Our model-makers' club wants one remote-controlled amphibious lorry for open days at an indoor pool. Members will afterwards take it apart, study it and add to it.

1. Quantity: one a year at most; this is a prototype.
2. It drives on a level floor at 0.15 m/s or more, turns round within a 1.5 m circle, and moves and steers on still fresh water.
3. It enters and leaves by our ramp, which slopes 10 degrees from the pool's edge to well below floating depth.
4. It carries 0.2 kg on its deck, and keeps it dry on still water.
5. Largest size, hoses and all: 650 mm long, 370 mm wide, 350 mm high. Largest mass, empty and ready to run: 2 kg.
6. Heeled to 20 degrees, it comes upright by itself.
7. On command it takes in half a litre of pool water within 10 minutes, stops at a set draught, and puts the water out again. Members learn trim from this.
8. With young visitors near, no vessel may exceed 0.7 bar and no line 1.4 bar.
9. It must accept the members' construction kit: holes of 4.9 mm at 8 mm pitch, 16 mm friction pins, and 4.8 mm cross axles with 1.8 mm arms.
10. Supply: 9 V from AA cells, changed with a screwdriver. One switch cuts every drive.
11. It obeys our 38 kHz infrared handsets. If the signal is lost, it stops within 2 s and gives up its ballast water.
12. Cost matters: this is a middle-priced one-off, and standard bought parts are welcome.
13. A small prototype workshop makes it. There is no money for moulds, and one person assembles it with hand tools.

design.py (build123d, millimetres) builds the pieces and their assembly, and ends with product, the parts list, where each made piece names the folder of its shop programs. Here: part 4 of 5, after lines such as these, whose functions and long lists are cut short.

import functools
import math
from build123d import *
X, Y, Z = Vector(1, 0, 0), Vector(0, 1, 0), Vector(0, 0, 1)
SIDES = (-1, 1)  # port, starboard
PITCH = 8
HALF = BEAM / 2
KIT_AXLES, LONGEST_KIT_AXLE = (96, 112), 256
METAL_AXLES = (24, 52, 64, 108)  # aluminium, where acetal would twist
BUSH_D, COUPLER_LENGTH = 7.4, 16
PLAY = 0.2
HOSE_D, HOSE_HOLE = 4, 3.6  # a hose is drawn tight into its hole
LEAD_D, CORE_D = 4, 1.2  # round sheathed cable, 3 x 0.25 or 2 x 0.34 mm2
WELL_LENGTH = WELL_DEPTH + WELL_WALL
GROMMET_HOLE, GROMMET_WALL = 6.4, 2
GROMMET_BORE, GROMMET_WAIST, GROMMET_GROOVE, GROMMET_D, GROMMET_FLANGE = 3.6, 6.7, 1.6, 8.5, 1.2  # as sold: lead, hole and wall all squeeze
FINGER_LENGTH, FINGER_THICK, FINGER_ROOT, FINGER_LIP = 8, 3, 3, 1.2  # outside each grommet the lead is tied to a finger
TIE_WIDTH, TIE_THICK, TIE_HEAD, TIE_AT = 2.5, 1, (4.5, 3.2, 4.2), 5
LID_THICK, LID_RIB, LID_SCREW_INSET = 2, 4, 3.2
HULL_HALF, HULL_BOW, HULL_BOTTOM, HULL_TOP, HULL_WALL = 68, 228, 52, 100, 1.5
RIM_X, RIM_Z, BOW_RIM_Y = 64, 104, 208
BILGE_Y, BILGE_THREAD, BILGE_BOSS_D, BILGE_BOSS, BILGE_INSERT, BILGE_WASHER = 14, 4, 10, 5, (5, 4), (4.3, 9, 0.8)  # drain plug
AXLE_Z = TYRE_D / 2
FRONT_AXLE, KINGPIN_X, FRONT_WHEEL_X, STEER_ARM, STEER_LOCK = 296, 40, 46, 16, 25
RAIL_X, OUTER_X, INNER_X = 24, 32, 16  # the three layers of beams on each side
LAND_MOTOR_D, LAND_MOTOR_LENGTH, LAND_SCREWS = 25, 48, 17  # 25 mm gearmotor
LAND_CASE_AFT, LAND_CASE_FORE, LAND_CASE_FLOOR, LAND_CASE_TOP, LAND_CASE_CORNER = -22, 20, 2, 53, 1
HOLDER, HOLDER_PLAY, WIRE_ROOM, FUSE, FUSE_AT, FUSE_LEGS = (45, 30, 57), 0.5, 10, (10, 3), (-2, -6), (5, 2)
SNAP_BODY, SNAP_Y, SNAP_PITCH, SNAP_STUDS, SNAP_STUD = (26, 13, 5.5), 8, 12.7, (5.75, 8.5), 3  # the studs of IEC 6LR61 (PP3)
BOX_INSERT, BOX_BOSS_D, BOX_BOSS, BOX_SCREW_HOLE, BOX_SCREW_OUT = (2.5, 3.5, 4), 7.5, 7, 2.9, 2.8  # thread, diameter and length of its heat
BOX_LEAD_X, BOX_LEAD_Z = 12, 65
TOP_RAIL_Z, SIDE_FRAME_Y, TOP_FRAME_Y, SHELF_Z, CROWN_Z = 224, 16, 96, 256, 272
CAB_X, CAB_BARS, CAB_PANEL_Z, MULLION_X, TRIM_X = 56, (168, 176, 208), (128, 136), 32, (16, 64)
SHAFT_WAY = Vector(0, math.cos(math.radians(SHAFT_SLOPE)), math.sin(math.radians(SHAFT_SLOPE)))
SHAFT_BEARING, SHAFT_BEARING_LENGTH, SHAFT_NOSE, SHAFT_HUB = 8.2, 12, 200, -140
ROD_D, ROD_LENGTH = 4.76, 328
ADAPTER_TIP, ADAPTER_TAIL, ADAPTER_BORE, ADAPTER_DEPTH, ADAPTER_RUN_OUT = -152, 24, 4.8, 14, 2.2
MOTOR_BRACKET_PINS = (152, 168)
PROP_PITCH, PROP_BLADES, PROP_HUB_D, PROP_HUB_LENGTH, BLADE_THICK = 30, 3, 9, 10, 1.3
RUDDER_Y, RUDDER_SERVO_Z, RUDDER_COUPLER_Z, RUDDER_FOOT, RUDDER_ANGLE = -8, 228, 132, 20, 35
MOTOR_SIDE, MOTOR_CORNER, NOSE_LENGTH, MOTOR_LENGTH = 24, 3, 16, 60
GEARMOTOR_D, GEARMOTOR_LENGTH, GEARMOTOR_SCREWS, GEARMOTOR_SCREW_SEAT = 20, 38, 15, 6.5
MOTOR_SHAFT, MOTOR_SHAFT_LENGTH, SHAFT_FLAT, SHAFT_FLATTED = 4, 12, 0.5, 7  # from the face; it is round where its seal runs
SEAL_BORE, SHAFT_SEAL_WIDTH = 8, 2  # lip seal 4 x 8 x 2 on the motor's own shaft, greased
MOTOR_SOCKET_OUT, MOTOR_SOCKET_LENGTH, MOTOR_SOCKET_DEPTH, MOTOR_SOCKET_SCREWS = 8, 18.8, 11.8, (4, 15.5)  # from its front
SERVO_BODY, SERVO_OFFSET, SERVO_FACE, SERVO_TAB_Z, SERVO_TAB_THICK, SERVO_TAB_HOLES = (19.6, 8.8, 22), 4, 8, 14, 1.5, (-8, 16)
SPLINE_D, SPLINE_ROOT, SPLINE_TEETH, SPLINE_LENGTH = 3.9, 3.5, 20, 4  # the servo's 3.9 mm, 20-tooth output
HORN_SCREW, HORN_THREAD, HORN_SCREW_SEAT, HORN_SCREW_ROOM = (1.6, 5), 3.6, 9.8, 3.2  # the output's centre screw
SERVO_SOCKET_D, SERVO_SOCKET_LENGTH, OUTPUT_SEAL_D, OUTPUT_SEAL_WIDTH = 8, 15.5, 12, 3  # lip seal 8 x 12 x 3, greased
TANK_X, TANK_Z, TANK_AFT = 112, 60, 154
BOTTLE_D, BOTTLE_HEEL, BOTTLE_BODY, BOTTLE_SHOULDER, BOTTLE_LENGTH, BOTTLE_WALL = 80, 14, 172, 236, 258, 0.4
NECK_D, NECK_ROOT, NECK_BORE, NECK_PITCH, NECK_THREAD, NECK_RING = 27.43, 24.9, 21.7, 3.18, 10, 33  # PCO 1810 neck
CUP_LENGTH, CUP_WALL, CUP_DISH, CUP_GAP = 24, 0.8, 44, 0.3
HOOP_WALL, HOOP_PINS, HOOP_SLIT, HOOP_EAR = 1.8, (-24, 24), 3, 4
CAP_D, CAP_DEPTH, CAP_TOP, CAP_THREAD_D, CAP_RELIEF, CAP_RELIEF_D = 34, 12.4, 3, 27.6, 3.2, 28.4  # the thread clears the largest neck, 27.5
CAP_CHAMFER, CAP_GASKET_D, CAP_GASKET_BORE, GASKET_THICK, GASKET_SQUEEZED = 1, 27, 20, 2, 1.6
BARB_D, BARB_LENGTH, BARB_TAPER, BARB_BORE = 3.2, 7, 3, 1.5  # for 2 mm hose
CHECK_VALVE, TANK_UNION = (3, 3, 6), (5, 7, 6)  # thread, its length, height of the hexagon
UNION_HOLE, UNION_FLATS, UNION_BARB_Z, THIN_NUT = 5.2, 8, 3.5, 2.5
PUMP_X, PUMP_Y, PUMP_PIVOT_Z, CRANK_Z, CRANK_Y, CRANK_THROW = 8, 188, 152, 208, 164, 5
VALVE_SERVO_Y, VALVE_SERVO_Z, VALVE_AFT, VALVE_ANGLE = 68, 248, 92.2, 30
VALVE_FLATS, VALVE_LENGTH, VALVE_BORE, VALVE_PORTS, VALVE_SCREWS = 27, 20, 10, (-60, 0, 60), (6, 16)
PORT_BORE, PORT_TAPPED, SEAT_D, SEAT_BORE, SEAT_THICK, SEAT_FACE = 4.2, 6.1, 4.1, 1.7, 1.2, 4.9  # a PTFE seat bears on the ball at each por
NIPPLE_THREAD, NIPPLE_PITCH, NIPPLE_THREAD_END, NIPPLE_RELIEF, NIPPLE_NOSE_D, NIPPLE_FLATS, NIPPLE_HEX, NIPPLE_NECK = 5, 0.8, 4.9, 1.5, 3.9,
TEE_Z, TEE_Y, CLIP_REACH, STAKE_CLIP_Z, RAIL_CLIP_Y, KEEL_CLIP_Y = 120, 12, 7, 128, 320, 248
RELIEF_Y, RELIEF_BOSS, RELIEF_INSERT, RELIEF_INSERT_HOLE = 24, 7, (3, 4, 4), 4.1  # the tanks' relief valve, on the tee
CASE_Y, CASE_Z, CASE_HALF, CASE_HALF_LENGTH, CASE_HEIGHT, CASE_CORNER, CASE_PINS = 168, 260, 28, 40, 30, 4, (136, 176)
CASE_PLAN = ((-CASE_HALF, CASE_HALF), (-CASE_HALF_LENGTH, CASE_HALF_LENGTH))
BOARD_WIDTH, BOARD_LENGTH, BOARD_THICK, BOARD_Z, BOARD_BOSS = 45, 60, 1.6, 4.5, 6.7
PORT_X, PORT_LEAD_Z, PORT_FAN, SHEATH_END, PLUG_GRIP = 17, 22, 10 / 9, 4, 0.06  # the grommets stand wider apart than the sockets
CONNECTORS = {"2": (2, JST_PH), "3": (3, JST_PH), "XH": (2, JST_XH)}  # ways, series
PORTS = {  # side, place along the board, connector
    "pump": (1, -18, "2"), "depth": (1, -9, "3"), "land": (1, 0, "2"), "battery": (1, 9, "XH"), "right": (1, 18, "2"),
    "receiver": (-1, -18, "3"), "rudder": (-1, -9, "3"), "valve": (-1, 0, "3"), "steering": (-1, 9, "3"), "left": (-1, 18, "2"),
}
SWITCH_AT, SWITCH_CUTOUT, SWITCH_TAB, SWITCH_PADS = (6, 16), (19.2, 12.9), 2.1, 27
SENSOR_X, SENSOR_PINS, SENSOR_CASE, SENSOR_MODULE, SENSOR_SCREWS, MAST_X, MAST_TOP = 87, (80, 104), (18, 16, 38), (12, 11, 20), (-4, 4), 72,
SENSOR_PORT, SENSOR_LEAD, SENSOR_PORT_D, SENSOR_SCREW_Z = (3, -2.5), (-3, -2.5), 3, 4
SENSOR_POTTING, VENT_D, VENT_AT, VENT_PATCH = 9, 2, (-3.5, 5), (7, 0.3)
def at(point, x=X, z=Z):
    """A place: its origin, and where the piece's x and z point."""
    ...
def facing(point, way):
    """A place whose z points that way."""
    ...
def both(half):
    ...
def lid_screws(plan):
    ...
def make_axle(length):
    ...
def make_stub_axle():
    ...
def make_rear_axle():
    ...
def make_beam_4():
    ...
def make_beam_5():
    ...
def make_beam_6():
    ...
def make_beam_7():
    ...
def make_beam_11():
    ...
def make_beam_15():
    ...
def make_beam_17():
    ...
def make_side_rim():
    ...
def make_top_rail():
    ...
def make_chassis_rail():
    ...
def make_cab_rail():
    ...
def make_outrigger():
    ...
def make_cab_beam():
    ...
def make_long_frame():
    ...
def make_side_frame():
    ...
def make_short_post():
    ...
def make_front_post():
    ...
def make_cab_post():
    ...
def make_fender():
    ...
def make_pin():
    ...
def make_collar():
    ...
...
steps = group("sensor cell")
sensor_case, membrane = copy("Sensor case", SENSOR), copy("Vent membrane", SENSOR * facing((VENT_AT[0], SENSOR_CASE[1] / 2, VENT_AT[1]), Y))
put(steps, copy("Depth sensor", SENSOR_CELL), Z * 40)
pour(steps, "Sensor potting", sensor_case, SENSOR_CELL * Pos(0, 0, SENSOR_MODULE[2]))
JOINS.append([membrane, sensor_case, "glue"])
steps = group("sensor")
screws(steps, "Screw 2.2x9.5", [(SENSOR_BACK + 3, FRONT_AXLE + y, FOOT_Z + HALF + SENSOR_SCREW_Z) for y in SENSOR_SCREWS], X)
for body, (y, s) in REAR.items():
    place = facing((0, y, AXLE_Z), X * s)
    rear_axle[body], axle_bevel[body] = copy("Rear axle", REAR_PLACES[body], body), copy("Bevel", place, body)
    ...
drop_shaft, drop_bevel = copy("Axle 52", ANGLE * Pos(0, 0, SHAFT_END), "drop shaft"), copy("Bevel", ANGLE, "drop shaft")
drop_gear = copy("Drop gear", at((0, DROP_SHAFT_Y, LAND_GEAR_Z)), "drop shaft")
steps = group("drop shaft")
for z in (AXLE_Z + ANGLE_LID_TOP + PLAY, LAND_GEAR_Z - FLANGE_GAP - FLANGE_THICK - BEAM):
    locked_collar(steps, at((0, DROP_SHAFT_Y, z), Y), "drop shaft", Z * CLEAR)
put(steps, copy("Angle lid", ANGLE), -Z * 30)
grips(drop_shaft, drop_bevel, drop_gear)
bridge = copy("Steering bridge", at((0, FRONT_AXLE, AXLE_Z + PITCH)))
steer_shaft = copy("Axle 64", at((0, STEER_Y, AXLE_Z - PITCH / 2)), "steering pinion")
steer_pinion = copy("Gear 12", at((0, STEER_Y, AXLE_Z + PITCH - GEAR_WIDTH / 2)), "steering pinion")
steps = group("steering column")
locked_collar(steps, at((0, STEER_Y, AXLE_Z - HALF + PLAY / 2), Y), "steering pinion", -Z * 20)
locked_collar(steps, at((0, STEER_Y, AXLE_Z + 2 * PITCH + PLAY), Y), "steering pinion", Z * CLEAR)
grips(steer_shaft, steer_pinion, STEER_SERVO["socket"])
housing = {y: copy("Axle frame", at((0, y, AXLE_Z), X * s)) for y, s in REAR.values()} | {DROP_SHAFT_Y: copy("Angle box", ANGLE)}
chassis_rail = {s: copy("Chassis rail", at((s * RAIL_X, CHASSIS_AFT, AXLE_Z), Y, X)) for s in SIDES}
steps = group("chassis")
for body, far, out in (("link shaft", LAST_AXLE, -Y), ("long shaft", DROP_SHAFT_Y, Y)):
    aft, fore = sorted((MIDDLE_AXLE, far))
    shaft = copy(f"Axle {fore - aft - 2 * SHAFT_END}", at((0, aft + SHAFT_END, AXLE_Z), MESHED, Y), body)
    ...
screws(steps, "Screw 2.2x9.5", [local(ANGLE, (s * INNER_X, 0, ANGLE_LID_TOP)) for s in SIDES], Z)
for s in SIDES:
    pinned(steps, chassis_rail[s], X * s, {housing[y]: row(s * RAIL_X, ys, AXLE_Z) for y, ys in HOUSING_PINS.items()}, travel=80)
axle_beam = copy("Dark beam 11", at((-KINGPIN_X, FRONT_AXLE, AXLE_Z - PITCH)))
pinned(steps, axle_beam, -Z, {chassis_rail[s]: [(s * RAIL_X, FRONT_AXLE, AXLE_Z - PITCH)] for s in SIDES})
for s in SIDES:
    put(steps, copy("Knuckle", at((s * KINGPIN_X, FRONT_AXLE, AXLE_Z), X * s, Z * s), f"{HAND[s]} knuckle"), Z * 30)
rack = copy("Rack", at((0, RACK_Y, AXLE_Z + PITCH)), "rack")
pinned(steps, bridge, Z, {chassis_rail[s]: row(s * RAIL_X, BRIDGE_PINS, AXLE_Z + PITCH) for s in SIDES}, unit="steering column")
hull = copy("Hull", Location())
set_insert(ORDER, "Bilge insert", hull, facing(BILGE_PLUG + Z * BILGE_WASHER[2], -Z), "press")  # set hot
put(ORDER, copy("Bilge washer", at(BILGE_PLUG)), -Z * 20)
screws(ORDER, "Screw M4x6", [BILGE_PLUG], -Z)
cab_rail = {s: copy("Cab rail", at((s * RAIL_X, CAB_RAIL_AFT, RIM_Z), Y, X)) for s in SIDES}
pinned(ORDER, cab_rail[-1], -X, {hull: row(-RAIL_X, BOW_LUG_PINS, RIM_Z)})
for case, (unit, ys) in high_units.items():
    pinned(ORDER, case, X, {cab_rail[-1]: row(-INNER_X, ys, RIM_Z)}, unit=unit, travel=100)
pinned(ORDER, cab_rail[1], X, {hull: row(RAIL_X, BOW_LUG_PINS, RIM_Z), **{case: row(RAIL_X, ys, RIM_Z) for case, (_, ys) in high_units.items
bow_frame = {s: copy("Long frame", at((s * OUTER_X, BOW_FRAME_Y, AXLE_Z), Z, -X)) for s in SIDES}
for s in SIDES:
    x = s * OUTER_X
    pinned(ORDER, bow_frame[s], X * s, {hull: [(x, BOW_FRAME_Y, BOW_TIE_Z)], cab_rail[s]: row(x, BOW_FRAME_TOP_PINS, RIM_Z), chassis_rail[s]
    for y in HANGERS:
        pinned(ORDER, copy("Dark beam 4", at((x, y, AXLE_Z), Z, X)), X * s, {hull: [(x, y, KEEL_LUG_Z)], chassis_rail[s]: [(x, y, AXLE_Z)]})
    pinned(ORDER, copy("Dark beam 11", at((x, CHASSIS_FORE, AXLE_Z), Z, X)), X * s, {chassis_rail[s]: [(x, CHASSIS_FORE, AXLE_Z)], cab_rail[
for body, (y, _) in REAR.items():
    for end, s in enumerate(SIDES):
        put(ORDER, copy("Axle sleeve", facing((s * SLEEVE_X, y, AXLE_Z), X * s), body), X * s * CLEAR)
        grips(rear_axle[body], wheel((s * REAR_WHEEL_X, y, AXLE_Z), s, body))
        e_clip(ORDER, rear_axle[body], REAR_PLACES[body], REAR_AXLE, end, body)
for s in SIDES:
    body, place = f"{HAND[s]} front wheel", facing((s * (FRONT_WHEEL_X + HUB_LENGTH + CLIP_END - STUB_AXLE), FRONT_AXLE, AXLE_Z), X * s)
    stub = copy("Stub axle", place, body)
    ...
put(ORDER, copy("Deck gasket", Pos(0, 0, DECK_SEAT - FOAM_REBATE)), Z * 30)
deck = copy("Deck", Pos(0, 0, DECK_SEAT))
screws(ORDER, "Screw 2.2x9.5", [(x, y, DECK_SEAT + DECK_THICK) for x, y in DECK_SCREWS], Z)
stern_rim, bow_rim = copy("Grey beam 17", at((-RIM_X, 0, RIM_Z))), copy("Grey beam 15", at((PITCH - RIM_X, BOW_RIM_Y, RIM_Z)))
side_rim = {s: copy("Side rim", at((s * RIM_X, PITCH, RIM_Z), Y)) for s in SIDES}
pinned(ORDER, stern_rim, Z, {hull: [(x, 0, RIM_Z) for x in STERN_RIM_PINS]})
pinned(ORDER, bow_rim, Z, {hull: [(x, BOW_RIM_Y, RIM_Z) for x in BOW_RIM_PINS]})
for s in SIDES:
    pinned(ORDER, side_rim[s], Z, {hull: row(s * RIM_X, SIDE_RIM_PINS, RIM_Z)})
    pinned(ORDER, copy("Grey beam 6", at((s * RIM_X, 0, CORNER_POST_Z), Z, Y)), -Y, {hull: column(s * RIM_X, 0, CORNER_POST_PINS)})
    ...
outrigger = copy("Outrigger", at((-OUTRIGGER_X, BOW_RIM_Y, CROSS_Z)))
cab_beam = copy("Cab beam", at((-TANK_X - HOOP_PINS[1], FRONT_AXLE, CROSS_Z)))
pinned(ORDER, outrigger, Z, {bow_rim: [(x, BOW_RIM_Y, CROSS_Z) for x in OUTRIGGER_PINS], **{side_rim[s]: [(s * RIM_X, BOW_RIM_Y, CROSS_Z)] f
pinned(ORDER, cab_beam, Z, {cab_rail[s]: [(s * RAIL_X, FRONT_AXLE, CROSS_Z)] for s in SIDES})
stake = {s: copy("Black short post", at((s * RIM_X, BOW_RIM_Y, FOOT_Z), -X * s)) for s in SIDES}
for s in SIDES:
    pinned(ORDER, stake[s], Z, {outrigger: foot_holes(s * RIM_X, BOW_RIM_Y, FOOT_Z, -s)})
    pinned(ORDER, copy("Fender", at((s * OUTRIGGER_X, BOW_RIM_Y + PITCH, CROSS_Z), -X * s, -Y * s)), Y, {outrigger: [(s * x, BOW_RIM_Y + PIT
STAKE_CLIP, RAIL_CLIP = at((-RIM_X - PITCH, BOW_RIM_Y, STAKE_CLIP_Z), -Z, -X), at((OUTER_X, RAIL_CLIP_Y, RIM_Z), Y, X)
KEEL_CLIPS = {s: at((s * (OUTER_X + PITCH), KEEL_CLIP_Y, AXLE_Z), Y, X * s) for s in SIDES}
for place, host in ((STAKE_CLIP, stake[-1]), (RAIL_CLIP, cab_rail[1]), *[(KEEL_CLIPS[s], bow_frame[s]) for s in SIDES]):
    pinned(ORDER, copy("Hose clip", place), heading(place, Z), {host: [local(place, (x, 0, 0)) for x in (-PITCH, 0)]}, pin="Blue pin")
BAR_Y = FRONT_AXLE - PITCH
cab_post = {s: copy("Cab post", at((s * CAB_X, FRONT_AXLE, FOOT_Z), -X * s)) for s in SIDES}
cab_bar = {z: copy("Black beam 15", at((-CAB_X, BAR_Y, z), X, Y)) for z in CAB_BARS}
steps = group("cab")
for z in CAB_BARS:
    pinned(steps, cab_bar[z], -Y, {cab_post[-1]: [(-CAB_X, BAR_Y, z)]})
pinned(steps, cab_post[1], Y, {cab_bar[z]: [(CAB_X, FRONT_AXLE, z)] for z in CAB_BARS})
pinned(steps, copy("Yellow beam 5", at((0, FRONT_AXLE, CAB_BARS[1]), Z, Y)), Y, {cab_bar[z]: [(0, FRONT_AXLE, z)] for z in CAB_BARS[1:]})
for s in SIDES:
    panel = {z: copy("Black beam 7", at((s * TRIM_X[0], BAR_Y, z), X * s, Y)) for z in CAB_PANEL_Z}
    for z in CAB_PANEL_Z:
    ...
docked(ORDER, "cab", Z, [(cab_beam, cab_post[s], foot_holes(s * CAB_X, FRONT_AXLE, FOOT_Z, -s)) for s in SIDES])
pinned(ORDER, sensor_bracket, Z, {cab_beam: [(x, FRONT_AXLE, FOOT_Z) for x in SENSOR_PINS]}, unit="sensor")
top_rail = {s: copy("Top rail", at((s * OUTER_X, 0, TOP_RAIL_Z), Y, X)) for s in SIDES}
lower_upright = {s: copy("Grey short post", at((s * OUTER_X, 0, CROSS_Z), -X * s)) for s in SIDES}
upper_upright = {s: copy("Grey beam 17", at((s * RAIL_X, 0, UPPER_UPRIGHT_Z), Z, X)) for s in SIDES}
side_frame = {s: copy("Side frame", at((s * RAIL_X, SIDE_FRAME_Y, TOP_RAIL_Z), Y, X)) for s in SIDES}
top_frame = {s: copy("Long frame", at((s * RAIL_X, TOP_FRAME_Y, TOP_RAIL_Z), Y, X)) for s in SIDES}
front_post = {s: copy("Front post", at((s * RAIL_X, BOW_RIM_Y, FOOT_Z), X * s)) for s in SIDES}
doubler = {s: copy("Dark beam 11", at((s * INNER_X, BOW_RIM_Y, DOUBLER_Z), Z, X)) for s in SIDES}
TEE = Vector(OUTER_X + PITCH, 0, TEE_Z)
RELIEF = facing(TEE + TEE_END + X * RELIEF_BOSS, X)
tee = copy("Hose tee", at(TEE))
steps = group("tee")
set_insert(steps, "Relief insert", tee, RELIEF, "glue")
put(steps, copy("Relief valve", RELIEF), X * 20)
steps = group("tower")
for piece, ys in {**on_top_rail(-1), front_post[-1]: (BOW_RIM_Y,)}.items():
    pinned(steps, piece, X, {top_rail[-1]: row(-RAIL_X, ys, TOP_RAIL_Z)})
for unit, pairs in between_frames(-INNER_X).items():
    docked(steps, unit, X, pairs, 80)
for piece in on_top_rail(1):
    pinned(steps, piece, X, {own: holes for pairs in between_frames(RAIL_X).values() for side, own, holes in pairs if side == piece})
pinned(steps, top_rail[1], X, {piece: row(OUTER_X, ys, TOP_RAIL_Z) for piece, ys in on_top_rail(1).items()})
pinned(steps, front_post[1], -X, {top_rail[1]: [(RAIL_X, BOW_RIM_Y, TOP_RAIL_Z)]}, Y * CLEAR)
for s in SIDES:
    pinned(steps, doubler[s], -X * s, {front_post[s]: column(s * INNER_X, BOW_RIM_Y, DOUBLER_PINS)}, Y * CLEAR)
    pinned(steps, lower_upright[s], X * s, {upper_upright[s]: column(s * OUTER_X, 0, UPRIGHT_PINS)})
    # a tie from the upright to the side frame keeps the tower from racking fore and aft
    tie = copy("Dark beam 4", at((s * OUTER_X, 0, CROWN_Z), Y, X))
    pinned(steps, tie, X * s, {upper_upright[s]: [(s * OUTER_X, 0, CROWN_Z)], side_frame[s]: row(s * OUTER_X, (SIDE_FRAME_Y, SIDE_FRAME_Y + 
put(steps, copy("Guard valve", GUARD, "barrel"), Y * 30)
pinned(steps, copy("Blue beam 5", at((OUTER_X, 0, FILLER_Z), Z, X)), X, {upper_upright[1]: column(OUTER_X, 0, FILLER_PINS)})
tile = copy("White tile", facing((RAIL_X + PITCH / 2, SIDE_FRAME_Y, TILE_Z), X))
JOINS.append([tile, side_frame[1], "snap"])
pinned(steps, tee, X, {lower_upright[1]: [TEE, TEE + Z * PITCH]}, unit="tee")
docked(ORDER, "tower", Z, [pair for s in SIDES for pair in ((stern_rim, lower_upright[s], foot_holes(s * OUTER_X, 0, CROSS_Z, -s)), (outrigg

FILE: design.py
# Propeller shafts: the white sleeve under the bracket takes the thrust ahead, and the collar over it the thrust astern
for s in SIDES:
    body, motor = f"{HAND[s]} shaft", PROP_MOTORS[s]
    bracket = copy("Motor bracket", at((s * (OUTER_X + PITCH), MOTOR_BRACKET_PINS[0], TOP_RAIL_Z), Y, X))
    pinned(ORDER, bracket, X * s, {top_rail[s]: row(s * (OUTER_X + PITCH), MOTOR_BRACKET_PINS, TOP_RAIL_Z)})
    pinned(ORDER, motor["case"], X * s, {bracket: [ear - X * s * PITCH for ear in motor_ears(s)]}, unit=body)
    on_bracket = at(on_shaft(s, SHAFT_BEARING + SHAFT_BEARING_LENGTH + PLAY), X * s, SHAFT_WAY)
    under_bracket = at(on_shaft(s, SHAFT_BEARING - PLAY), X * s, -SHAFT_WAY)
    tail = at(on_shaft(s, ADAPTER_TIP), X * s, SHAFT_WAY)
    collar(ORDER, on_bracket, body, X * s * 40)
    put(ORDER, copy("Propeller shaft", tail * Pos(0, 0, ADAPTER_LENGTH - ADAPTER_DEPTH), body), -SHAFT_WAY * 240)
    put(ORDER, copy("Thrust sleeve", under_bracket, body), -SHAFT_WAY * 150)
    adapter = copy("Propeller adapter", tail, body)
    hubs = [copy("Spinner", facing(on_shaft(s, SHAFT_HUB), SHAFT_WAY), body), copy(f"{HAND[s].title()} propeller", facing(on_shaft(s, SHAFT_HUB - PROP_HUB_LENGTH), SHAFT_WAY), body)]
    for part in (adapter, *hubs):
        put(ORDER, part, -SHAFT_WAY * 40)
    for place, z in ((motor["front"], MOTOR_SOCKET_SCREWS[0]), (on_bracket, HALF), (under_bracket, COUPLER_LENGTH / 2), (tail, ADAPTER_SCREW)):
        set_screw(ORDER, place, body, z, ROD_D / 2)
    e_clip(ORDER, adapter, tail, ADAPTER_LENGTH, 0, body)
    grips(adapter, *hubs)

# Rudder: it hangs on a collar over the bearing; a second one holds the blade up under it
RUDDER_COUPLER = at((0, RUDDER_Y, RUDDER_COUPLER_Z), -Y)
upper, coupler = copy("Axle 96", RUDDER_COUPLER, "rudder"), copy("White coupler", RUDDER_COUPLER, "rudder")
lower, blade = copy("Axle 112", at((0, RUDDER_Y, RUDDER_FOOT)), "rudder"), copy("Rudder blade", at((0, RUDDER_Y, RUDDER_FOOT + PITCH)), "rudder")
put(ORDER, upper, -Z * PULL, -Y * 40)
put(ORDER, coupler, -Z * PULL, -Y * 40)
ON_BEARING = at((0, RUDDER_Y, HULL_BOTTOM + PITCH + PLAY), -Y)
collar(ORDER, ON_BEARING, "rudder", -Y * 40)
put(ORDER, lower, -Z * 130)
set_screw(ORDER, ON_BEARING, "rudder")
put(ORDER, blade, -Z * 50)
locked_collar(ORDER, at((0, RUDDER_Y, RUDDER_FOOT)), "rudder", -Z * 30)
grips(upper, RUDDER_SERVO["socket"], coupler)
grips(lower, coupler, blade)

# Tanks
UNIONS = {}
for s in SIDES:
    hoops = {y: at((s * TANK_X, y, TANK_Z), X * s, -Y * s) for y in (BOW_RIM_Y, FRONT_AXLE)}
    tank = at((s * TANK_X, TANK_AFT, TANK_Z), -X, Y)
    bottle, cup = copy("Bottle", tank), copy("Tank cup", tank * Pos(0, 0, CUP_GAP))
    for (y, place), host in zip(hoops.items(), (outrigger, cab_beam)):
        hoop = copy("Tank hoop", place)
        pinned(ORDER, hoop, -Z, {host: [(s * TANK_X + x, y, RIM_Z) for x in HOOP_PINS]}, travel=110)
        JOINS.append([hoop, bottle, "clamp"])
    put(ORDER, bottle, -Y * 280)
    put(ORDER, cup, -Y * 40)
    JOINS.append([cup, bottle, "glue"])
    for place in hoops.values():
        ear = HOOP_SLIT / 2 + HOOP_EAR
        put(ORDER, copy("Lock nut M3", facing(local(place, (-ear, HOOP_SCREW_Y, 0)), -X * s)), -Z * 20)
        screws(ORDER, "Screw M3x16", [local(place, (ear, HOOP_SCREW_Y, 0))], X * s)
    cap = tank * Pos(0, 0, BOTTLE_LENGTH + GASKET_SQUEEZED - CAP_DEPTH)
    UNIONS[s] = at(local(cap, (0, 0, CAP_DEPTH + CAP_TOP)), Z, Y)
    steps = group(f"{HAND[s]} cap")
    put(steps, copy("Tank cap", cap))
    put(steps, copy("Tank union", UNIONS[s]), Y * 30)
    put(steps, copy("Thin nut M5", facing(local(cap, (0, 0, CAP_DEPTH)), -Y)), -Y * 30)
    put(ORDER, copy("Cap gasket", tank * Pos(0, 0, BOTTLE_LENGTH)), Y * 20)
    put(ORDER, f"@{HAND[s]} cap", Y * 30)

# Each lead is drawn through its grommet and tied to its finger, and its contacts are clicked into the plug; then the controller is closed
for name, place in PORT_PLACES.items():
    lead_plug = copy(f"Plug {PORTS[name][2]}", place)
    put(ORDER, lead_plug, Z * 30)
    JOINS.append([lead_plug, sockets[name], "press"])  # the connector's friction lock
    cable_tie = copy("Cable tie", PORT_GROMMETS[name] * Pos(0, 0, TIE_AT))
    ORDER.append({"put": [cable_tie], "in_place": "tied"})
    JOINS.append([cable_tie, controller, "tie"])
put(ORDER, "@lid", Z * 40)
screws(ORDER, "Screw 2.2x6.5", [local(CASE, (x, y, CASE_HEIGHT + LID_THICK)) for x, y in lid_screws(CASE_PLAN)], Z)


# ---------------------------------------------------------------- leads and hoses

def run(d, finish, start, *between, end, bodies=("frame", "frame")):
    """A lead or hose from one (point, direction) to another, through points or more such pairs."""
    stations = [station if isinstance(station, tuple) and len(station) == 2 else (station, None) for station in (start, *between, end)]
    points = [Vector(point) for point, _ in stations]
    ways = [(points[k] - points[k - 1]).normalized() + (points[k + 1] - points[k]).normalized() if way is None else way for k, (_, way) in enumerate(stations)]
    on = [bodies[0], *[bodies[0] if bodies[0] == bodies[1] else "frame"] * len(between), bodies[1]]
    return {"d": d, "finish": finish, "through": [[body, tuple(point), tuple(way.normalized())] for body, point, way in zip(on, points, ways)]}


def mouth(place, point, way):
    return local(place, point), heading(place, way)


def lead(port, *between):
    """The sheath: from inside its grommet, along its finger, to the unit, where it runs straight through the potting."""
    return run(LEAD_D, "black rubber", *[mouth(PORT_GROMMETS[port], (0, 0, z), Z) for z in (-SHEATH_END, FINGER_LENGTH)], *between, ENDS[port][0], end=ENDS[port][1])


def cores(port):
    """From the sheath's end, each core bends down to its contact. A three-way socket has the signal (white) on pin 1, +5 V (red) on pin 2 and ground (black) on pin 3."""
    kind = PORTS[port][2]
    pins = port_pins(kind)
    return [run(CORE_D, f"{colour} rubber", mouth(PORT_GROMMETS[port], (0.6 * y, 0, -SHEATH_END), -Z), end=mouth(PORT_PLACES[port], (0, y, CONNECTORS[kind][1][5]), -Z))
            for y, colour in zip(pins, ("white", "red", "black")[-len(pins):])]


def potted(place, well, depth=WELL_LENGTH):
    """A lead's last stretch: the mouth of its well, and the sheath's end."""
    point, way = mouth(place, *well)
    return (point, -way), (point - way * depth, -way)


def into_motor(unit):
    return potted(unit["place"], MOTOR_WELL, MOTOR_WELL[0][2] - NOSE_LENGTH - GEARMOTOR_LENGTH - 0.5)


def through_cab_bar(x):
    """The two long leads are threaded through holes of the cab's top bar."""
    return [((x, BAR_Y + y, CAB_BARS[-1]), Y) for y in both(5)]


def servo_ribbon(unit):
    """A servo's own flat lead of three cores, from the sheath's end to its back."""
    (point, way), across = potted(unit["place"], SERVO_WELL)[1], heading(unit["place"], X)
    return [run(CORE_D, f"{colour} rubber", (point + across * x, way), end=mouth(unit["place"], (x, 7, SERVO_FACE + SERVO_BODY[2]), -Z))
            for x, colour in zip((-CORE_D, 0, CORE_D), ("black", "red", "white"))]


def battery_wire(colour, start, *between, end):
    return run(CORE_D, f"{colour} rubber", start, *[local(BATTERY, point) for point in between], end=end)


BLUE_HOSE, WHITE_HOSE = "#2468d0 rubber", "white rubber"
SERVOS = {"rudder": RUDDER_SERVO, "steering": STEER_SERVO, "valve": VALVE_SERVO}
ENDS = {
    **{HAND[s]: into_motor(PROP_MOTORS[s]) for s in SIDES}, "pump": into_motor(PUMP_MOTOR),
    **{name: potted(unit["place"], SERVO_WELL) for name, unit in SERVOS.items()},
    "land": potted(LAND_LID, LAND_WELL, WELL_LENGTH + LAND_CASE_TOP - LAND_MOTOR_LENGTH - 0.5), "battery": potted(BATTERY_LID, BOX_WELL),
    "depth": potted(SENSOR, ((*SENSOR_LEAD, SENSOR_CASE[2]), Z), SENSOR_POTTING), "receiver": potted(RECEIVER, RECEIVER_WELL),
}
SHEATH_PLUS, SHEATH_MINUS = (mouth(BATTERY, (BOX_LEAD_X + x, BOX_ROOM[1][0], BOX_LEAD_Z), Y) for x in both(0.7))
SNAP_PLUS, SNAP_MINUS = (mouth(SNAP_PLACE, (x, -SNAP_BODY[1] / 2, SNAP_STUD), Y) for x in both(0.7))
FUSE_OUT, FUSE_IN = (local(FUSE_PLACE, (FUSE[0] / 2 + FUSE_LEGS[1], y, FUSE[1] / 2)) for y in both(FUSE_LEGS[0] / 2))
DIP = [(396, TANK_Z), (376, 56), (320, 29), (290, 25)]  # y, z of a hose inside its tank
SWITCH_WIRES = (  # slack enough to lay the lid aside
    [(4, -5, 19), (-2.5, -11.5, 19), (-9, -5, 19), (-9, 18, 18), (-4, 26, 18), (2, 27, 15)],
    [(8, -8, 19), (-2.5, -17, 19), (-12, -8, 19), (-12, 21, 19), (-4, 31, 19), (6, 29, 16)],
)


def on_barb(place, body, way):
    """A hose is pushed over the barb, up to the hexagon."""
    return mouth(place, (0, 0, body + 1), way)


def through(place, point, way, reach=5):
    """A hose runs straight through an eye."""
    return [local(place, Vector(point) + way * k) for k in (-reach - 3, -reach, reach, reach + 3)]


def tee_barb(root, way, sense=1):
    """A hose runs straight over a barb of the tee: outward, or with sense -1 inward."""
    return [(TEE + root + way * (HALF + out), way * sense) for out in (1, BARB_LENGTH + 2)][::sense]


def union_barb(s, out):
    return mouth(UNIONS[s], (UNION_FLATS / 2 + out, 0, UNION_BARB_Z), -X)


def keel(s, way):
    """The open end of a hose, and the straight stretch over it."""
    x, y, _ = local(KEEL_CLIPS[s], (CLIP_REACH, 0, 0))
    return ((x, y, AXLE_Z - PITCH), way), (x, y, AXLE_Z + PITCH), (x, y, HULL_BOTTOM)


INTAKE, DRAIN = keel(1, Z), keel(-1, -Z)

# Supply rails and what they feed:
#   VBAT   9 V, six AA cells: a snap on the holder, resettable fuse in the lid (holds 1.35 A, trips at 2.7 A), "battery" lead of 0.34 mm2 to the only XH socket (3 A),
#          main switch (the stop: it cuts every drive)
#   VM     9 V from the switch, with a diode that trips the fuse if the cells are reversed, to four DRV8231A bridges (4.5 V at least), each held by its current-sense resistor:
#          U2 "left" and U3 "right" propeller and U5 "pump" to 0.42 A (0.2 to 0.35 A running); U4 "land" to 0.74 A (0.6 A at rated torque), which spares the gears.
#          The pump's sense voltage goes to ADC6: the controller stops a pump that stalls
#   +5V    2 A from an AP63205 low-dropout converter (3.8 V at least), which runs on while the cells sag: ATmega328P; "rudder", "steering" and "valve" servos (0.4 A stalled, each with
#          its own potentiometer); infrared "receiver" to PD2; "depth" sensor to ADC0
#   All stalled at once: 3 x 0.42 + 0.74 + 0.74 for the servos = 2.74 A
# No brakes: a bridge stops its motor by shorting it. The other leads are 0.25 mm2 cores in a round sheath, to PH sockets (2 A).
# Each lead is drawn to its motor or sensor as one cable, without the cores' ends
CABLES = [
    lead("right", (55, 187, 277), (85, 184, 265), (98, 189, 247), (83, 200, 230), (61, 227, 232), (56, 227, 254)),
    lead("left", (-55, 194, 286), (-61, 213, 283), (-59, 219, 270)),
    lead("battery", (54, 178, 282), (76, 184, 276), (82, 208, 260), (50, 244, 226), (28, 268, 211), *through_cab_bar(24), (18, 320, 190), (13, 338, 155)),
    lead("land", (50, 176, 277), (46, 200, 266), (35, 226, 238), (16, 250, 196), (3, 262, 166)),
    lead("depth", (50, 161, 272), (43, 176, 252), (31, 201, 246), (38, 236, 214), (46, 264, 182), (65, 283, 182), (79, 292, 176)),
    lead("pump", (50, 144, 273), (46, 127, 252), (42, 100, 234), (38, 74, 214), (18, 70, 208)),
    lead("steering", (-50, 186, 277), (-43, 209, 261), (-31, 236, 232), (-20, 264, 212), *through_cab_bar(-16), (-10, 330, 190), (-4, 352, 148), (-1, 352, 127)),
    lead("valve", (-50, 164, 273), (-45, 145, 253), (-40, 120, 236), (-38, 84, 214), (-16, 45, 204), (-3, 34, 213)),
    lead("rudder", (-50, 150, 276), (-42, 121, 266), (-20, 92, 266), (-15, 72, 264), (-10, 48, 264), (-2, 28, 264)),
    lead("receiver", (-49, 139, 283), (-39, 104, 286), (-28, 68, 282)),
    *[core for port in PORTS for core in cores(port)],
    *[core for unit in SERVOS.values() for core in servo_ribbon(unit)],
    *[run(CORE_D, "red rubber", mouth(CASE, (SWITCH_AT[0] + x, SWITCH_AT[1] - 2.4, CASE_HEIGHT + LID_THICK - 15), -Y), *[local(CASE, point) for point in points],
          end=mouth(CASE, (SWITCH_AT[0] + x, SWITCH_PADS, BOARD_Z + BOARD_THICK), -Z)) for x, points in zip(both(SWITCH_TAB), SWITCH_WIRES)],
    # The fuse lies between the snap's plus wire and the battery lead; both of the snap's wires lie in a slack loop
    battery_wire("red", SHEATH_PLUS, end=(FUSE_OUT, -X)),
    battery_wire("red", (FUSE_IN, X), (9, 0, 67), (5, 6, 67), (-8, 7, 66), (-14, 0, 65), (-11, -6, 63), (-4, -5, 62), end=SNAP_PLUS),
    battery_wire("black", SHEATH_MINUS, (14, -2, 66), (8, 11, 66), (-9, 11, 66), (-18, 0, 65), (-13, -10, 63), (-3, -9, 62), end=SNAP_MINUS),
    # Ballast: the pump draws water at the keel and sends it through valve and tee to the bottom of both sealed tanks. Their trapped air
    # keeps it from running to the low side, and drives it out through the drain. 0.5 l in all takes 6.5 minutes and makes 0.3 bar; the controller ends the fill by the draught.
    # A stroke adds 0.11 bar at the tee, where the relief valve opens at 0.5 bar, and 0.32 bar in the barrel, whose guard valve opens only against a shut valve, at 1.0 bar.
    run(HOSE_D, "clear", INTAKE[0], *INTAKE[1:], (42, 250, 100), (45, 222, 134), (46, 196, 152), (36, 188, 158), end=on_barb(INLET, CHECK_VALVE[2], -Z), bodies=("frame", "barrel")),
    run(HOSE_D, BLUE_HOSE, on_barb(OUTLET, CHECK_VALVE[2], Z), (-14, 188, 160), (-27, 186, 171), (-22, 174, 197), (-16, 148, 207), (-16, 132, 224), (-8, 124, 245), (14, 122, 263), (43, 127, 271), (52, 116, 282), (44, 103, 285),
        on_barb(PUMP_NIPPLE, NIPPLE_HEX + BARB_LENGTH, -Z), end=on_barb(PUMP_NIPPLE, NIPPLE_HEX, -Z), bodies=("barrel", "frame")),
    run(HOSE_D, BLUE_HOSE, on_barb(TANK_NIPPLE, NIPPLE_HEX, Z), on_barb(TANK_NIPPLE, NIPPLE_HEX + BARB_LENGTH, Z), (11, 94, 305), (33, 78, 298), (43, 66, 268), (44, 58, 236), (43, 30, 186), (41, 15, 154), tee_barb(*FROM_VALVE, -1)[0], end=tee_barb(*FROM_VALVE, -1)[1]),
    run(HOSE_D, WHITE_HOSE, *tee_barb(*TO_RIGHT), (48, 68, 118), (78, 150, 122), (108, 226, 133), (122, 296, 128), (118, 370, 114), (114, 406, 101), union_barb(1, BARB_LENGTH + 2), end=union_barb(1, 1)),
    run(HOSE_D, WHITE_HOSE, *tee_barb(*TO_LEFT), (6, 22, 125), (-22, 57, 136), (-59, 140, 131), *through(STAKE_CLIP, (CLIP_REACH, 0, 0), -Y), (-100, 296, 126), (-115, 370, 114), (-113, 406, 101), union_barb(-1, BARB_LENGTH + 2),
        end=union_barb(-1, 1)),

    *[run(HOSE_D, WHITE_HOSE, mouth(UNIONS[s], (0, 0, -TANK_UNION[1] - 1), -Z), *[(s * TANK_X, y, z) for y, z in DIP], end=((s * TANK_X, 180, 25), -Y)) for s in SIDES],
    run(HOSE_D, "clear", on_barb(DRAIN_NIPPLE, NIPPLE_HEX, Z), on_barb(DRAIN_NIPPLE, NIPPLE_HEX + BARB_LENGTH, Z), (-39, 102, 276), (-50, 104, 254), (-46, 116, 206), (-42, 186, 146), (-43, 222, 130), (-41, 251, 100), *DRAIN[:0:-1], end=DRAIN[0]),
    run(HOSE_D, "clear", on_barb(GUARD, CHECK_VALVE[2], Z), on_barb(GUARD, CHECK_VALVE[2] + BARB_LENGTH, Z), (PUMP_X, 227, 150), (PUMP_X, 233, 131), end=((PUMP_X, 233, 116), -Z), bodies=("barrel", "barrel")),  # spills over the bow
    run(HOSE_D, "clear", on_barb(RELIEF, CHECK_VALVE[2], Z), on_barb(RELIEF, CHECK_VALVE[2] + BARB_LENGTH, Z), end=((HULL_HALF + 4, RELIEF_Y, TEE_Z - 5), X - Z)),  # spills over the side
    # The depth sensor's tube, open at the keel
    run(HOSE_D, "black rubber", *[mouth(SENSOR_CELL, (*SENSOR_PORT, SENSOR_MODULE[2] + z), Z) for z in (1, SENSOR_POTTING)], (108, 294, 185), (138, 296, 171), (145, 299, 142), (126, 311, 119), (90, 324, 120), (50, 327, 136), (35, 327, 127), *through(RAIL_CLIP, (CLIP_REACH, 0, 0), -Y),
        end=mouth(RAIL_CLIP, (CLIP_REACH, AXLE_Z - RIM_Z, 0), -Y)),
]


# ---------------------------------------------------------------- the product

LIGHT, DARK, BLACK, WHITE, YELLOW, BLUE = "#b9bbbd plastic", "#55575b plastic", "black plastic", "white plastic", "#e3b51e plastic", "#1f5fc0 plastic"
NYLON, RESIN, ACETAL, ALUMINIUM = "PA12", "resin", "acetal (POM)", "aluminium 6061-T6"
ANODISED = "black anodised aluminium"


def made(folder, finish, material=NYLON, **more):
    return {"folder": folder, "material": material, "finish": finish, **more}


def bought(name, finish, grams, material, **more):
    return {"bought": name, "finish": finish, "grams": grams, "material": material, **more}


def thread(male, d, pitch, start, end):
    return {"male": male, "d": d, "pitch": pitch, "from": tuple(start), "to": tuple(end)}


def face_threads(d, pitch, apart):
    return [thread(False, d, pitch, (x, 0, 0), (x, 0, 5)) for x in both(apart / 2)]


def hinge(name, moves, point, axis, on="frame", **more):
    return {"name": name, "type": "hinge", "on": on, "moves": moves, "at": tuple(point), "axis": tuple(axis), **more}


def gearing(follows, drive, ratio, follower, driver):
    return {"follows": follows, "drive": drive, "ratio": ratio, "between": [follower, driver]}


MOTOR_FACE = "7 x 2.5 boss, 4 x 12 shaft with a 7 mm flat"
PROP_MOTOR = f"planetary gear motor 20 mm, one stage 4:1, 9 V, 2800 rpm, 0.019 N m stalled, {MOTOR_FACE}"
SMALL_MOTOR = f"planetary gear motor 20 mm, 9 V, 200 rpm, 0.2 N m stalled, {MOTOR_FACE}"
LAND_MOTOR = f"gear motor 25 mm, 9 V, 220 rpm, 0.4 N m stalled, {MOTOR_FACE}"
POTTING = "polyurethane potting resin, two parts, poured"
SERVO = "sub-micro servo, metal gears, 3.9 mm 20T spline, 180 degrees, 5 V, 0.16 N m stalled"
KIT_PIN, KIT_JOINER = "construction kit friction pin, 16 mm", "construction kit axle joiner, 16 mm"
AXLE_GRAMS = 0.0192  # a millimetre of the kit's axle
PUMP_PORT, TANK_PORT, DRAIN_PORT = (tuple(port.position) for port in NIPPLES)
FILL = VALVE_ANGLE  # the plug's angle that joins pump and tanks
CHECK_THREAD = [thread(True, CHECK_VALVE[0], 0.5, (0, 0, 0), (0, 0, -CHECK_VALVE[1]))]
PIECES = {
    "Hull": made("hull", "#b9bbbd paint"),
    "Deck": made("deck", "#85878a plastic", "ABS"),
    "Deck gasket": made("deck_gasket", "black rubber", "foam"),
    "Red lamp": made("lamp", "#c8401e plastic"),
    "White lamp": made("lamp", WHITE),
    "White tile": made("lamp", WHITE),
    "Bilge insert": {"bought": "INSERT M4x4"},
    "Bilge washer": {"bought": "NYLON M4"},
    "Pin": bought(KIT_PIN, BLACK, 0.16, ACETAL),
    "Blue pin": bought(KIT_PIN, BLUE, 0.16, ACETAL),
    "Dark beam 4": made("beam_4", DARK),
    "Yellow beam 5": made("beam_5", YELLOW),
    "Blue beam 5": made("beam_5", BLUE),
    "Grey beam 6": made("beam_6", LIGHT),
    "Black beam 6": made("beam_6", BLACK),
    "Black beam 7": made("beam_7", BLACK),
    "Dark beam 11": made("beam_11", DARK),
    "Grey beam 15": made("beam_15", LIGHT),
    "Black beam 15": made("beam_15", BLACK),
    "Grey beam 17": made("beam_17", LIGHT),
    "Side rim": made("side_rim", LIGHT),
    "Top rail": made("top_rail", BLACK),
    "Chassis rail": made("chassis_rail", DARK),
    "Cab rail": made("cab_rail", BLACK),
    "Outrigger": made("outrigger", BLACK),
    "Cab beam": made("cab_beam", LIGHT),
    "Long frame": made("long_frame", BLACK),
    "Side frame": made("side_frame", BLACK),
    "Grey short post": made("short_post", LIGHT),
    "Black short post": made("short_post", BLACK),
    "Front post": made("front_post", DARK),
    "Cab post": made("cab_post", BLACK),
    "Fender": made("fender", YELLOW),
    **{f"Axle {length}": bought(f"construction kit cross axle 4.8, {length} mm, cut from {LONGEST_KIT_AXLE} mm", BLACK, round(AXLE_GRAMS * length, 1), ACETAL) for length in KIT_AXLES},
    **{f"Axle {length}": made(f"axle_{length}", ANODISED, ALUMINIUM) for length in METAL_AXLES},
    "Stub axle": made("stub_axle", BLACK, ACETAL),
    "Rear axle": made("rear_axle", ANODISED, ALUMINIUM),
    "Axle sleeve": made("axle_sleeve", BLACK),
    "Collar": made("collar", ANODISED, ALUMINIUM),
    "White coupler": bought(KIT_JOINER, WHITE, 0.5, "ABS"),
    "Gear 8": made("gear_8", ANODISED, ALUMINIUM),
    "Gear 12": made("gear_12", BLACK),
    "Drop gear": made("drop_gear", DARK),
    "Valve gear": made("valve_gear", DARK),
    "Motor pinion": made("motor_pinion", ANODISED, ALUMINIUM),
    "Bevel": made("bevel", "#c9b380 plastic"),
    "Axle frame": made("axle_frame", DARK),
    "Angle box": made("angle_box", DARK),
    "Angle lid": made("angle_lid", DARK),
    "Knuckle": made("knuckle", DARK),
    "Rack": made("rack", BLACK),
    "Steering bridge": made("steering_bridge", DARK),
    "Wheel rim": made("wheel_rim", LIGHT),
    "Tyre": bought("kit tyre 48 x 20", "black rubber", 11, "rubber"),
    "Land case": made("land_case", "black paint"),
    "Land lid": made("land_lid", "black paint"),
    "Land gasket": made("land_gasket", "black rubber", "foam"),
    "Screw seal": {"bought": "ORING 3x1.5", "material": "rubber EPDM"},
    "Shaft seal": bought("radial lip seal 4 x 8 x 2, without spring", "black rubber", 0.15, "rubber NBR"),
    "Land motor": bought(LAND_MOTOR, "zinc steel", 82, "steel", threads=face_threads(3, 0.5, LAND_SCREWS)),
    "Land motor shaft": bought(LAND_MOTOR, "stainless steel", 1.7, "stainless steel"),
    "Motor nose": made("motor_nose", "#55575b paint"),
    "Grey motor case": made("motor_case", "#d4d5d6 paint"),
    "Black motor case": made("motor_case", "black paint"),
    "Motor socket": made("motor_socket", ANODISED, ALUMINIUM),
    "Motor bush": made("motor_bush", ANODISED, ALUMINIUM),
    "Propeller motor": bought(PROP_MOTOR, "zinc steel", 30, "steel", threads=face_threads(2, 0.4, GEARMOTOR_SCREWS)),
    "Propeller motor shaft": bought(PROP_MOTOR, "stainless steel", 1.3, "stainless steel"),
    "Gearmotor": bought(SMALL_MOTOR, "zinc steel", 30, "steel", threads=face_threads(2, 0.4, GEARMOTOR_SCREWS)),
    "Gearmotor shaft": bought(SMALL_MOTOR, "stainless steel", 1.3, "stainless steel"),
    "Servo nose": made("servo_nose", "#7c7e82 paint"),
    "Grey servo case": made("servo_case", "#c6c7c9 paint"),
    "Black servo case": made("servo_case", "black paint"),
    "Servo socket": made("servo_socket", BLACK, ACETAL),
    "Servo bush": made("servo_bush", ANODISED, ALUMINIUM),
    "Servo": bought(SERVO, BLUE, 6, "ABS"),
    "Servo output": bought(SERVO, "brass", 0.6, "brass", threads=[thread(False, HORN_SCREW[0], 0.35, (0, 0, SERVO_FACE - SPLINE_LENGTH), (0, 0, SERVO_FACE - SPLINE_LENGTH + HORN_THREAD))]),
    "Output seal": bought("radial lip seal 8 x 12 x 3, without spring", "black rubber", 0.4, "rubber NBR"),
    "Propeller shaft": bought(f"pultruded carbon-fibre rod {ROD_D} (3/16 inch), cut to {ROD_LENGTH} mm", BLACK, 9, "carbon fibre"),
    "Thrust sleeve": made("thrust_sleeve", "white paint", ALUMINIUM),
    "Propeller adapter": made("propeller_adapter", ANODISED, ALUMINIUM),
    "Shaft bracket": made("shaft_bracket", DARK),
    "Motor bracket": made("motor_bracket", DARK),
    "Left propeller": made("left_propeller", YELLOW),
    "Right propeller": made("right_propeller", YELLOW),
    "Spinner": made("spinner", WHITE),
    "Rudder blade": made("rudder_blade", "#8d8f92 plastic"),
    "Bottle": bought("PET bottle for fizzy drinks, 1 l, PCO 1810 neck", "clear", 32, "PET", threads=[thread(True, NECK_D, NECK_PITCH, (0, 0, BOTTLE_LENGTH), (0, 0, BOTTLE_LENGTH - NECK_THREAD))]),
    "Tank cup": made("tank_cup", "#2a72c8 plastic"),
    "Tank hoop": made("tank_hoop", LIGHT),
    "Tank cap": made("tank_cap", BLUE, "HDPE", threads=[thread(False, CAP_THREAD_D, NECK_PITCH, (0, 0, 0), (0, 0, CAP_DEPTH - CAP_RELIEF))]),
    "Cap gasket": made("cap_gasket", "black rubber", "rubber EPDM"),
    "Tank union": bought("swivel bulkhead elbow M5 with sealing ring, two barbs for 2 mm hose", WHITE, 0.7, ACETAL, threads=[thread(True, TANK_UNION[0], 0.8, (0, 0, 0), (0, 0, -TANK_UNION[1]))]),
    "Thin nut M5": {"bought": "ISO4035 M5", "material": "stainless steel 316"},
    "Hose nipple": made("hose_nipple", "brass", "brass C360", threads=[thread(True, NIPPLE_THREAD, NIPPLE_PITCH, (0, 0, -NIPPLE_RELIEF), (0, 0, -NIPPLE_THREAD_END))]),
    "Inlet valve": bought("check valve M3 with gasket, 2 mm barb, flow from barb to thread", "stainless steel", 1, "stainless steel 316", threads=CHECK_THREAD),
    "Outlet valve": bought("check valve M3 with gasket, 2 mm barb, flow from thread to barb", "stainless steel", 1, "stainless steel 316", threads=CHECK_THREAD),
    "Relief valve": bought("check valve M3 with gasket, 2 mm barb, spring-loaded, opens at 0.5 bar from thread to barb, passes 5 ml/s of water at 0.65 bar or less", "stainless steel", 1, "stainless steel 316", threads=CHECK_THREAD),
    "Guard valve": bought("check valve M3 with gasket, 2 mm barb, spring-loaded, opens at 1.0 bar from thread to barb, passes 5 ml/s of water at 1.3 bar or less", "stainless steel", 1, "stainless steel 316", threads=CHECK_THREAD),
    "Relief insert": {"bought": "INSERT M3x4"},
    "Hose tee": made("hose_tee", LIGHT, RESIN),
    "Hose clip": made("hose_clip", BLUE),
    "Pump barrel": made("pump_barrel", "#e3b51e anodised aluminium", ALUMINIUM),
    "Plunger": made("plunger", BLACK, ACETAL),
    "Plunger seal": {"bought": "ORING 5x1", "material": "rubber EPDM"},
    "Crank": made("crank", DARK),
    "Pump bracket": made("pump_bracket", BLACK),
    "Valve body": made("valve_body", BLACK, ACETAL, threads=[thread(False, NIPPLE_THREAD, NIPPLE_PITCH, *[port_way(angle) * (VALVE_FLATS / 2 - depth) + Z * VALVE_LENGTH / 2 for depth in (0, PORT_TAPPED)]) for angle in VALVE_PORTS]),
    "Valve plug": made("valve_plug", WHITE, ACETAL),
    "Plug seal": {"bought": "ORING 8x1", "material": "rubber EPDM"},
    "Valve seat": made("valve_seat", WHITE, "PTFE"),
    "Seat ring": {"bought": "ORING 2x1", "material": "rubber EPDM"},
    "Valve saddle": made("valve_saddle", BLACK),
    "Battery box": made("battery_box", "black paint"),
    "Battery lid": made("battery_lid", "black paint"),
    "Battery gasket": made("battery_gasket", "black rubber", "foam"),
    "Cell holder": bought("battery holder 6 x AA with contacts and snap studs, 9 V", BLACK, 14, "ABS"),
    "Battery snap": bought("battery snap for 9 V studs, T type, with two wires, 3 A", BLACK, 2, "ABS"),
    "Lid insert": {"bought": "INSERT M2.5x4"},
    "Battery fuse": bought("resettable fuse, radial, 1.35 A, 16 V", YELLOW, 0.5, "resin"),
    "Grommet": bought(f"rubber grommet, {GROMMET_BORE} bore, {GROMMET_GROOVE} groove, for a {GROMMET_HOLE} hole", "black rubber", 0.15, "rubber EPDM"),
    "Cable tie": bought(f"cable tie {TIE_WIDTH} mm wide", BLACK, 0.12, "PA6"),
    "Potting": bought(POTTING, BLACK, 0.25, "resin"),
    "Sensor potting": bought(POTTING, BLACK, 1.1, "resin"),
    "Cell": {"bought": "CELL AA", "grams": 23},
    "Controller case": made("controller_case", "#d4d5d6 paint"),
    "Controller lid": made("controller_lid", "#d4d5d6 paint"),
    "Controller gasket": made("controller_gasket", "black rubber", "foam"),
    "Board": made("board", "green", "FR4"),
    **{f"Socket {ways}": bought(f"JST PH socket B{ways}B-PH-K, {ways} ways, top entry, 2 A", WHITE, 0.2, "PA6") for ways in (2, 3)},
    **{f"Plug {ways}": bought(f"JST PH plug PHR-{ways}, {ways} ways, keyed, 2 A", WHITE, 0.15, "PA6") for ways in (2, 3)},
    "Socket XH": bought("JST XH socket B2B-XH-A, 2 ways, top entry, 3 A", WHITE, 0.25, "PA6"),
    "Plug XH": bought("JST XH plug XHP-2, 2 ways, keyed, 3 A", WHITE, 0.25, "PA6"),
    "Main switch": bought("rocker switch for a 19.2 x 12.9 cut-out, sealed to IP65, with panel gasket, 6 A", "#f0561e plastic", 4, "PA6"),
    "Receiver base": made("receiver_base", "black paint"),
    "Receiver hood": made("receiver_hood", "#18244a clear plastic", RESIN),
    "Infrared receiver": bought("infrared receiver 38 kHz, 5 V", BLACK, 0.4, "resin"),
    "Sensor bracket": made("sensor_bracket", BLACK),
    "Sensor case": made("sensor_case", "white paint"),
    "Vent membrane": bought(f"self-adhesive vent, {VENT_PATCH[0]} mm, water-repellent acrylic membrane on nylon, IP67", WHITE, 0.02, "PA6"),
    "Depth sensor": bought("gauge pressure sensor 0 to 1 kPa, 5 V", BLACK, 3, "PBT-GF30"),
    **{f"Screw {size}": {"bought": f"TAPPING {size}", "material": "stainless steel 316"} for size in ("2.2x6.5", "2.2x9.5")},
    # machine screws go in with threadlocker
    **{f"Screw {size}": {"bought": f"ISO7045 {size}", "material": "stainless steel 316"} for size in ("M2x10", "M2.5x6", "M3x10", "M3x16", "M4x6")},
    "Screw M1.6x5": {"bought": "ISO4762 M1.6x5", "material": "stainless steel 316"},
    "Set screw": {"bought": "ISO4026 M2x2", "material": "stainless steel 316"},
    "Lock nut M3": {"bought": "ISO10511 M3", "material": "stainless steel 316"},
    "E-clip": {"bought": "DIN6799 3.2", "material": "stainless spring steel 301"},
}


def copies(piece, shape):
    return [place * shape for place in PLACES[piece]]


if __name__ == "__main__":
    assembly = Compound(children=[
        *copies("Hull", make_hull()),  # Hull
        *copies("Deck", make_deck()),  # Deck
        *copies("Deck gasket", make_deck_gasket()),  # Deck gasket
        *copies("Red lamp", make_lamp()),  # Red lamp
        *copies("White lamp", make_lamp()),  # White lamp
        *copies("White tile", make_lamp()),  # White tile
        *copies("Bilge insert", make_insert(BILGE_THREAD, *BILGE_INSERT)),  # Bilge insert
        *copies("Bilge washer", make_washer(*BILGE_WASHER)),  # Bilge washer
        *copies("Pin", make_pin()),  # Pin
        *copies("Blue pin", make_pin()),  # Blue pin
        *copies("Dark beam 4", make_beam_4()),  # Dark beam 4
        *copies("Yellow beam 5", make_beam_5()),  # Yellow beam 5
        *copies("Blue beam 5", make_beam_5()),  # Blue beam 5
        *copies("Grey beam 6", make_beam_6()),  # Grey beam 6
        *copies("Black beam 6", make_beam_6()),  # Black beam 6
        *copies("Black beam 7", make_beam_7()),  # Black beam 7
        *copies("Dark beam 11", make_beam_11()),  # Dark beam 11
        *copies("Grey beam 15", make_beam_15()),  # Grey beam 15
        *copies("Black beam 15", make_beam_15()),  # Black beam 15
        *copies("Grey beam 17", make_beam_17()),  # Grey beam 17
        *copies("Side rim", make_side_rim()),  # Side rim
        *copies("Top rail", make_top_rail()),  # Top rail
        *copies("Chassis rail", make_chassis_rail()),  # Chassis rail
        *copies("Cab rail", make_cab_rail()),  # Cab rail
        *copies("Outrigger", make_outrigger()),  # Outrigger
        *copies("Cab beam", make_cab_beam()),  # Cab beam
        *copies("Long frame", make_long_frame()),  # Long frame
        *copies("Side frame", make_side_frame()),  # Side frame
        *copies("Grey short post", make_short_post()),  # Grey short post
        *copies("Black short post", make_short_post()),  # Black short post
        *copies("Front post", make_front_post()),  # Front post
        *copies("Cab post", make_cab_post()),  # Cab post
        *copies("Fender", make_fender()),  # Fender
        *copies("Axle 24", make_axle(24)),  # Axle 24
        *copies("Axle 52", make_axle(52)),  # Axle 52
        *copies("Axle 64", make_axle(64)),  # Axle 64
        *copies("Axle 96", make_axle(96)),  # Axle 96
        *copies("Axle 108", make_axle(108)),  # Axle 108
        *copies("Axle 112", make_axle(112)),  # Axle 112
        *copies("Stub axle", make_stub_axle()),  # Stub axle
        *copies("Rear axle", make_rear_axle()),  # Rear axle
        *copies("Axle sleeve", make_axle_sleeve()),  # Axle sleeve
        *copies("Collar", make_collar()),  # Collar
        *copies("White coupler", make_coupler()),  # White coupler
        *copies("Gear 8", make_gear_8()),  # Gear 8
        *copies("Gear 12", make_gear_12()),  # Gear 12
        *copies("Drop gear", make_drop_gear()),  # Drop gear
        *copies("Valve gear", make_valve_gear()),  # Valve gear
        *copies("Motor pinion", make_motor_pinion()),  # Motor pinion
        *copies("Bevel", make_bevel()),  # Bevel
        *copies("Axle frame", make_axle_frame()),  # Axle frame
        *copies("Angle box", make_angle_box()),  # Angle box
        *copies("Angle lid", make_angle_lid()),  # Angle lid
        *copies("Knuckle", make_knuckle()),  # Knuckle
        *copies("Rack", make_rack()),  # Rack
        *copies("Steering bridge", make_steering_bridge()),  # Steering bridge

        *copies("Wheel rim", make_wheel_rim()),  # Wheel rim
        *copies("Tyre", make_tyre()),  # Tyre
        *copies("Land case", make_land_case()),  # Land case
        *copies("Land lid", make_land_lid()),  # Land lid
        *copies("Land gasket", make_land_gasket()),  # Land gasket
        *copies("Screw seal", make_o_ring(3, 1.5)),  # Screw seal
        *copies("Shaft seal", make_lip_seal(MOTOR_SHAFT, SEAL_BORE, SHAFT_SEAL_WIDTH)),  # Shaft seal
        *copies("Land motor", make_land_motor()),  # Land motor
        *copies("Land motor shaft", make_motor_shaft()),  # Land motor shaft
        *copies("Motor nose", make_motor_nose()),  # Motor nose
        *copies("Grey motor case", make_motor_case()),  # Grey motor case
        *copies("Black motor case", make_motor_case()),  # Black motor case
        *copies("Motor socket", make_motor_socket()),  # Motor socket
        *copies("Motor bush", make_motor_bush()),  # Motor bush
        *copies("Propeller motor", make_gearmotor()),  # Propeller motor
        *copies("Propeller motor shaft", make_motor_shaft()),  # Propeller motor shaft
        *copies("Gearmotor", make_gearmotor()),  # Gearmotor
        *copies("Gearmotor shaft", make_motor_shaft()),  # Gearmotor shaft
        *copies("Servo nose", make_servo_nose()),  # Servo nose
        *copies("Grey servo case", make_servo_case()),  # Grey servo case
        *copies("Black servo case", make_servo_case()),  # Black servo case
        *copies("Servo socket", make_servo_socket()),  # Servo socket
        *copies("Servo bush", make_servo_bush()),  # Servo bush
        *copies("Servo", make_servo()),  # Servo
        *copies("Servo output", make_servo_output()),  # Servo output
        *copies("Output seal", make_lip_seal(SERVO_SOCKET_D, OUTPUT_SEAL_D, OUTPUT_SEAL_WIDTH)),  # Output seal
        *copies("Propeller shaft", make_propeller_shaft()),  # Propeller shaft
        *copies("Thrust sleeve", make_thrust_sleeve()),  # Thrust sleeve
        *copies("Propeller adapter", make_propeller_adapter()),  # Propeller adapter
        *copies("Shaft bracket", make_shaft_bracket()),  # Shaft bracket
        *copies("Motor bracket", make_motor_bracket()),  # Motor bracket
        *copies("Left propeller", make_left_propeller()),  # Left propeller
        *copies("Right propeller", make_right_propeller()),  # Right propeller
        *copies("Spinner", make_spinner()),  # Spinner
        *copies("Rudder blade", make_rudder_blade()),  # Rudder blade
        *copies("Bottle", make_bottle()),  # Bottle
        *copies("Tank cup", make_tank_cup()),  # Tank cup
        *copies("Tank hoop", make_tank_hoop()),  # Tank hoop
        *copies("Tank cap", make_tank_cap()),  # Tank cap
        *copies("Cap gasket", make_cap_gasket()),  # Cap gasket
        *copies("Tank union", make_tank_union()),  # Tank union
        *copies("Thin nut M5", make_thin_nut()),  # Thin nut M5
        *copies("Hose nipple", make_hose_nipple()),  # Hose nipple
        *copies("Inlet valve", make_check_valve()),  # Inlet valve
        *copies("Outlet valve", make_check_valve()),  # Outlet valve
        *copies("Relief valve", make_check_valve()),  # Relief valve
        *copies("Guard valve", make_check_valve()),  # Guard valve
        *copies("Relief insert", make_insert(*RELIEF_INSERT)),  # Relief insert
        *copies("Hose tee", make_hose_tee()),  # Hose tee
        *copies("Hose clip", make_hose_clip()),  # Hose clip
        *copies("Pump barrel", make_pump_barrel()),  # Pump barrel
        *copies("Plunger", make_plunger()),  # Plunger
        *copies("Plunger seal", make_o_ring(5, 1)),  # Plunger seal
        *copies("Crank", make_crank()),  # Crank
        *copies("Pump bracket", make_pump_bracket()),  # Pump bracket
        *copies("Valve body", make_valve_body()),  # Valve body
        *copies("Valve plug", make_valve_plug()),  # Valve plug
        *copies("Plug seal", make_o_ring(8, 1)),  # Plug seal
        *copies("Valve seat", make_valve_seat()),  # Valve seat
        *copies("Seat ring", make_o_ring(2, 1)),  # Seat ring
        *copies("Valve saddle", make_valve_saddle()),  # Valve saddle
        *copies("Battery box", make_battery_box()),  # Battery box
        *copies("Battery lid", make_battery_lid()),  # Battery lid
        *copies("Battery gasket", make_battery_gasket()),  # Battery gasket
        *copies("Cell holder", make_cell_holder()),  # Cell holder
        *copies("Battery snap", make_battery_snap()),  # Battery snap
        *copies("Lid insert", make_insert(*BOX_INSERT)),  # Lid insert
        *copies("Battery fuse", make_battery_fuse()),  # Battery fuse
        *copies("Grommet", make_grommet()),  # Grommet
        *copies("Cable tie", make_cable_tie()),  # Cable tie
        *copies("Potting", make_potting()),  # Potting
        *copies("Sensor potting", make_sensor_potting()),  # Sensor potting
        *copies("Cell", make_cell()),  # Cell
        *copies("Controller case", make_controller_case()),  # Controller case
        *copies("Controller lid", make_controller_lid()),  # Controller lid
        *copies("Controller gasket", make_controller_gasket()),  # Controller gasket
        *copies("Board", make_board()),  # Board
        *copies("Socket 2", make_socket("2")),  # Socket 2
        *copies("Socket 3", make_socket("3")),  # Socket 3
        *copies("Socket XH", make_socket("XH")),  # Socket XH
        *copies("Plug 2", make_plug("2")),  # Plug 2
        *copies("Plug 3", make_plug("3")),  # Plug 3
        *copies("Plug XH", make_plug("XH")),  # Plug XH
        *copies("Main switch", make_rocker_switch()),  # Main switch
        *copies("Receiver base", make_receiver_base()),  # Receiver base
        *copies("Receiver hood", make_receiver_hood()),  # Receiver hood
        *copies("Infrared receiver", make_receiver()),  # Infrared receiver
        *copies("Sensor bracket", make_sensor_bracket()),  # Sensor bracket
        *copies("Sensor case", make_sensor_case()),  # Sensor case
        *copies("Vent membrane", make_vent_membrane()),  # Vent membrane
        *copies("Depth sensor", make_depth_sensor()),  # Depth sensor
        *copies("Screw 2.2x6.5", make_pan_screw(2.2, 6.5, 4.2, 1.8, 1.8)),  # Screw 2.2x6.5
        *copies("Screw 2.2x9.5", make_pan_screw(2.2, 9.5, 4.2, 1.8, 1.8)),  # Screw 2.2x9.5
        *copies("Screw M2x10", make_pan_screw(2, 10, 4, 1.6)),  # Screw M2x10
        *copies("Screw M2.5x6", make_pan_screw(2.5, 6, 5, 2.1)),  # Screw M2.5x6
        *copies("Screw M3x10", make_pan_screw(3, 10, 5.6, 2.4)),  # Screw M3x10
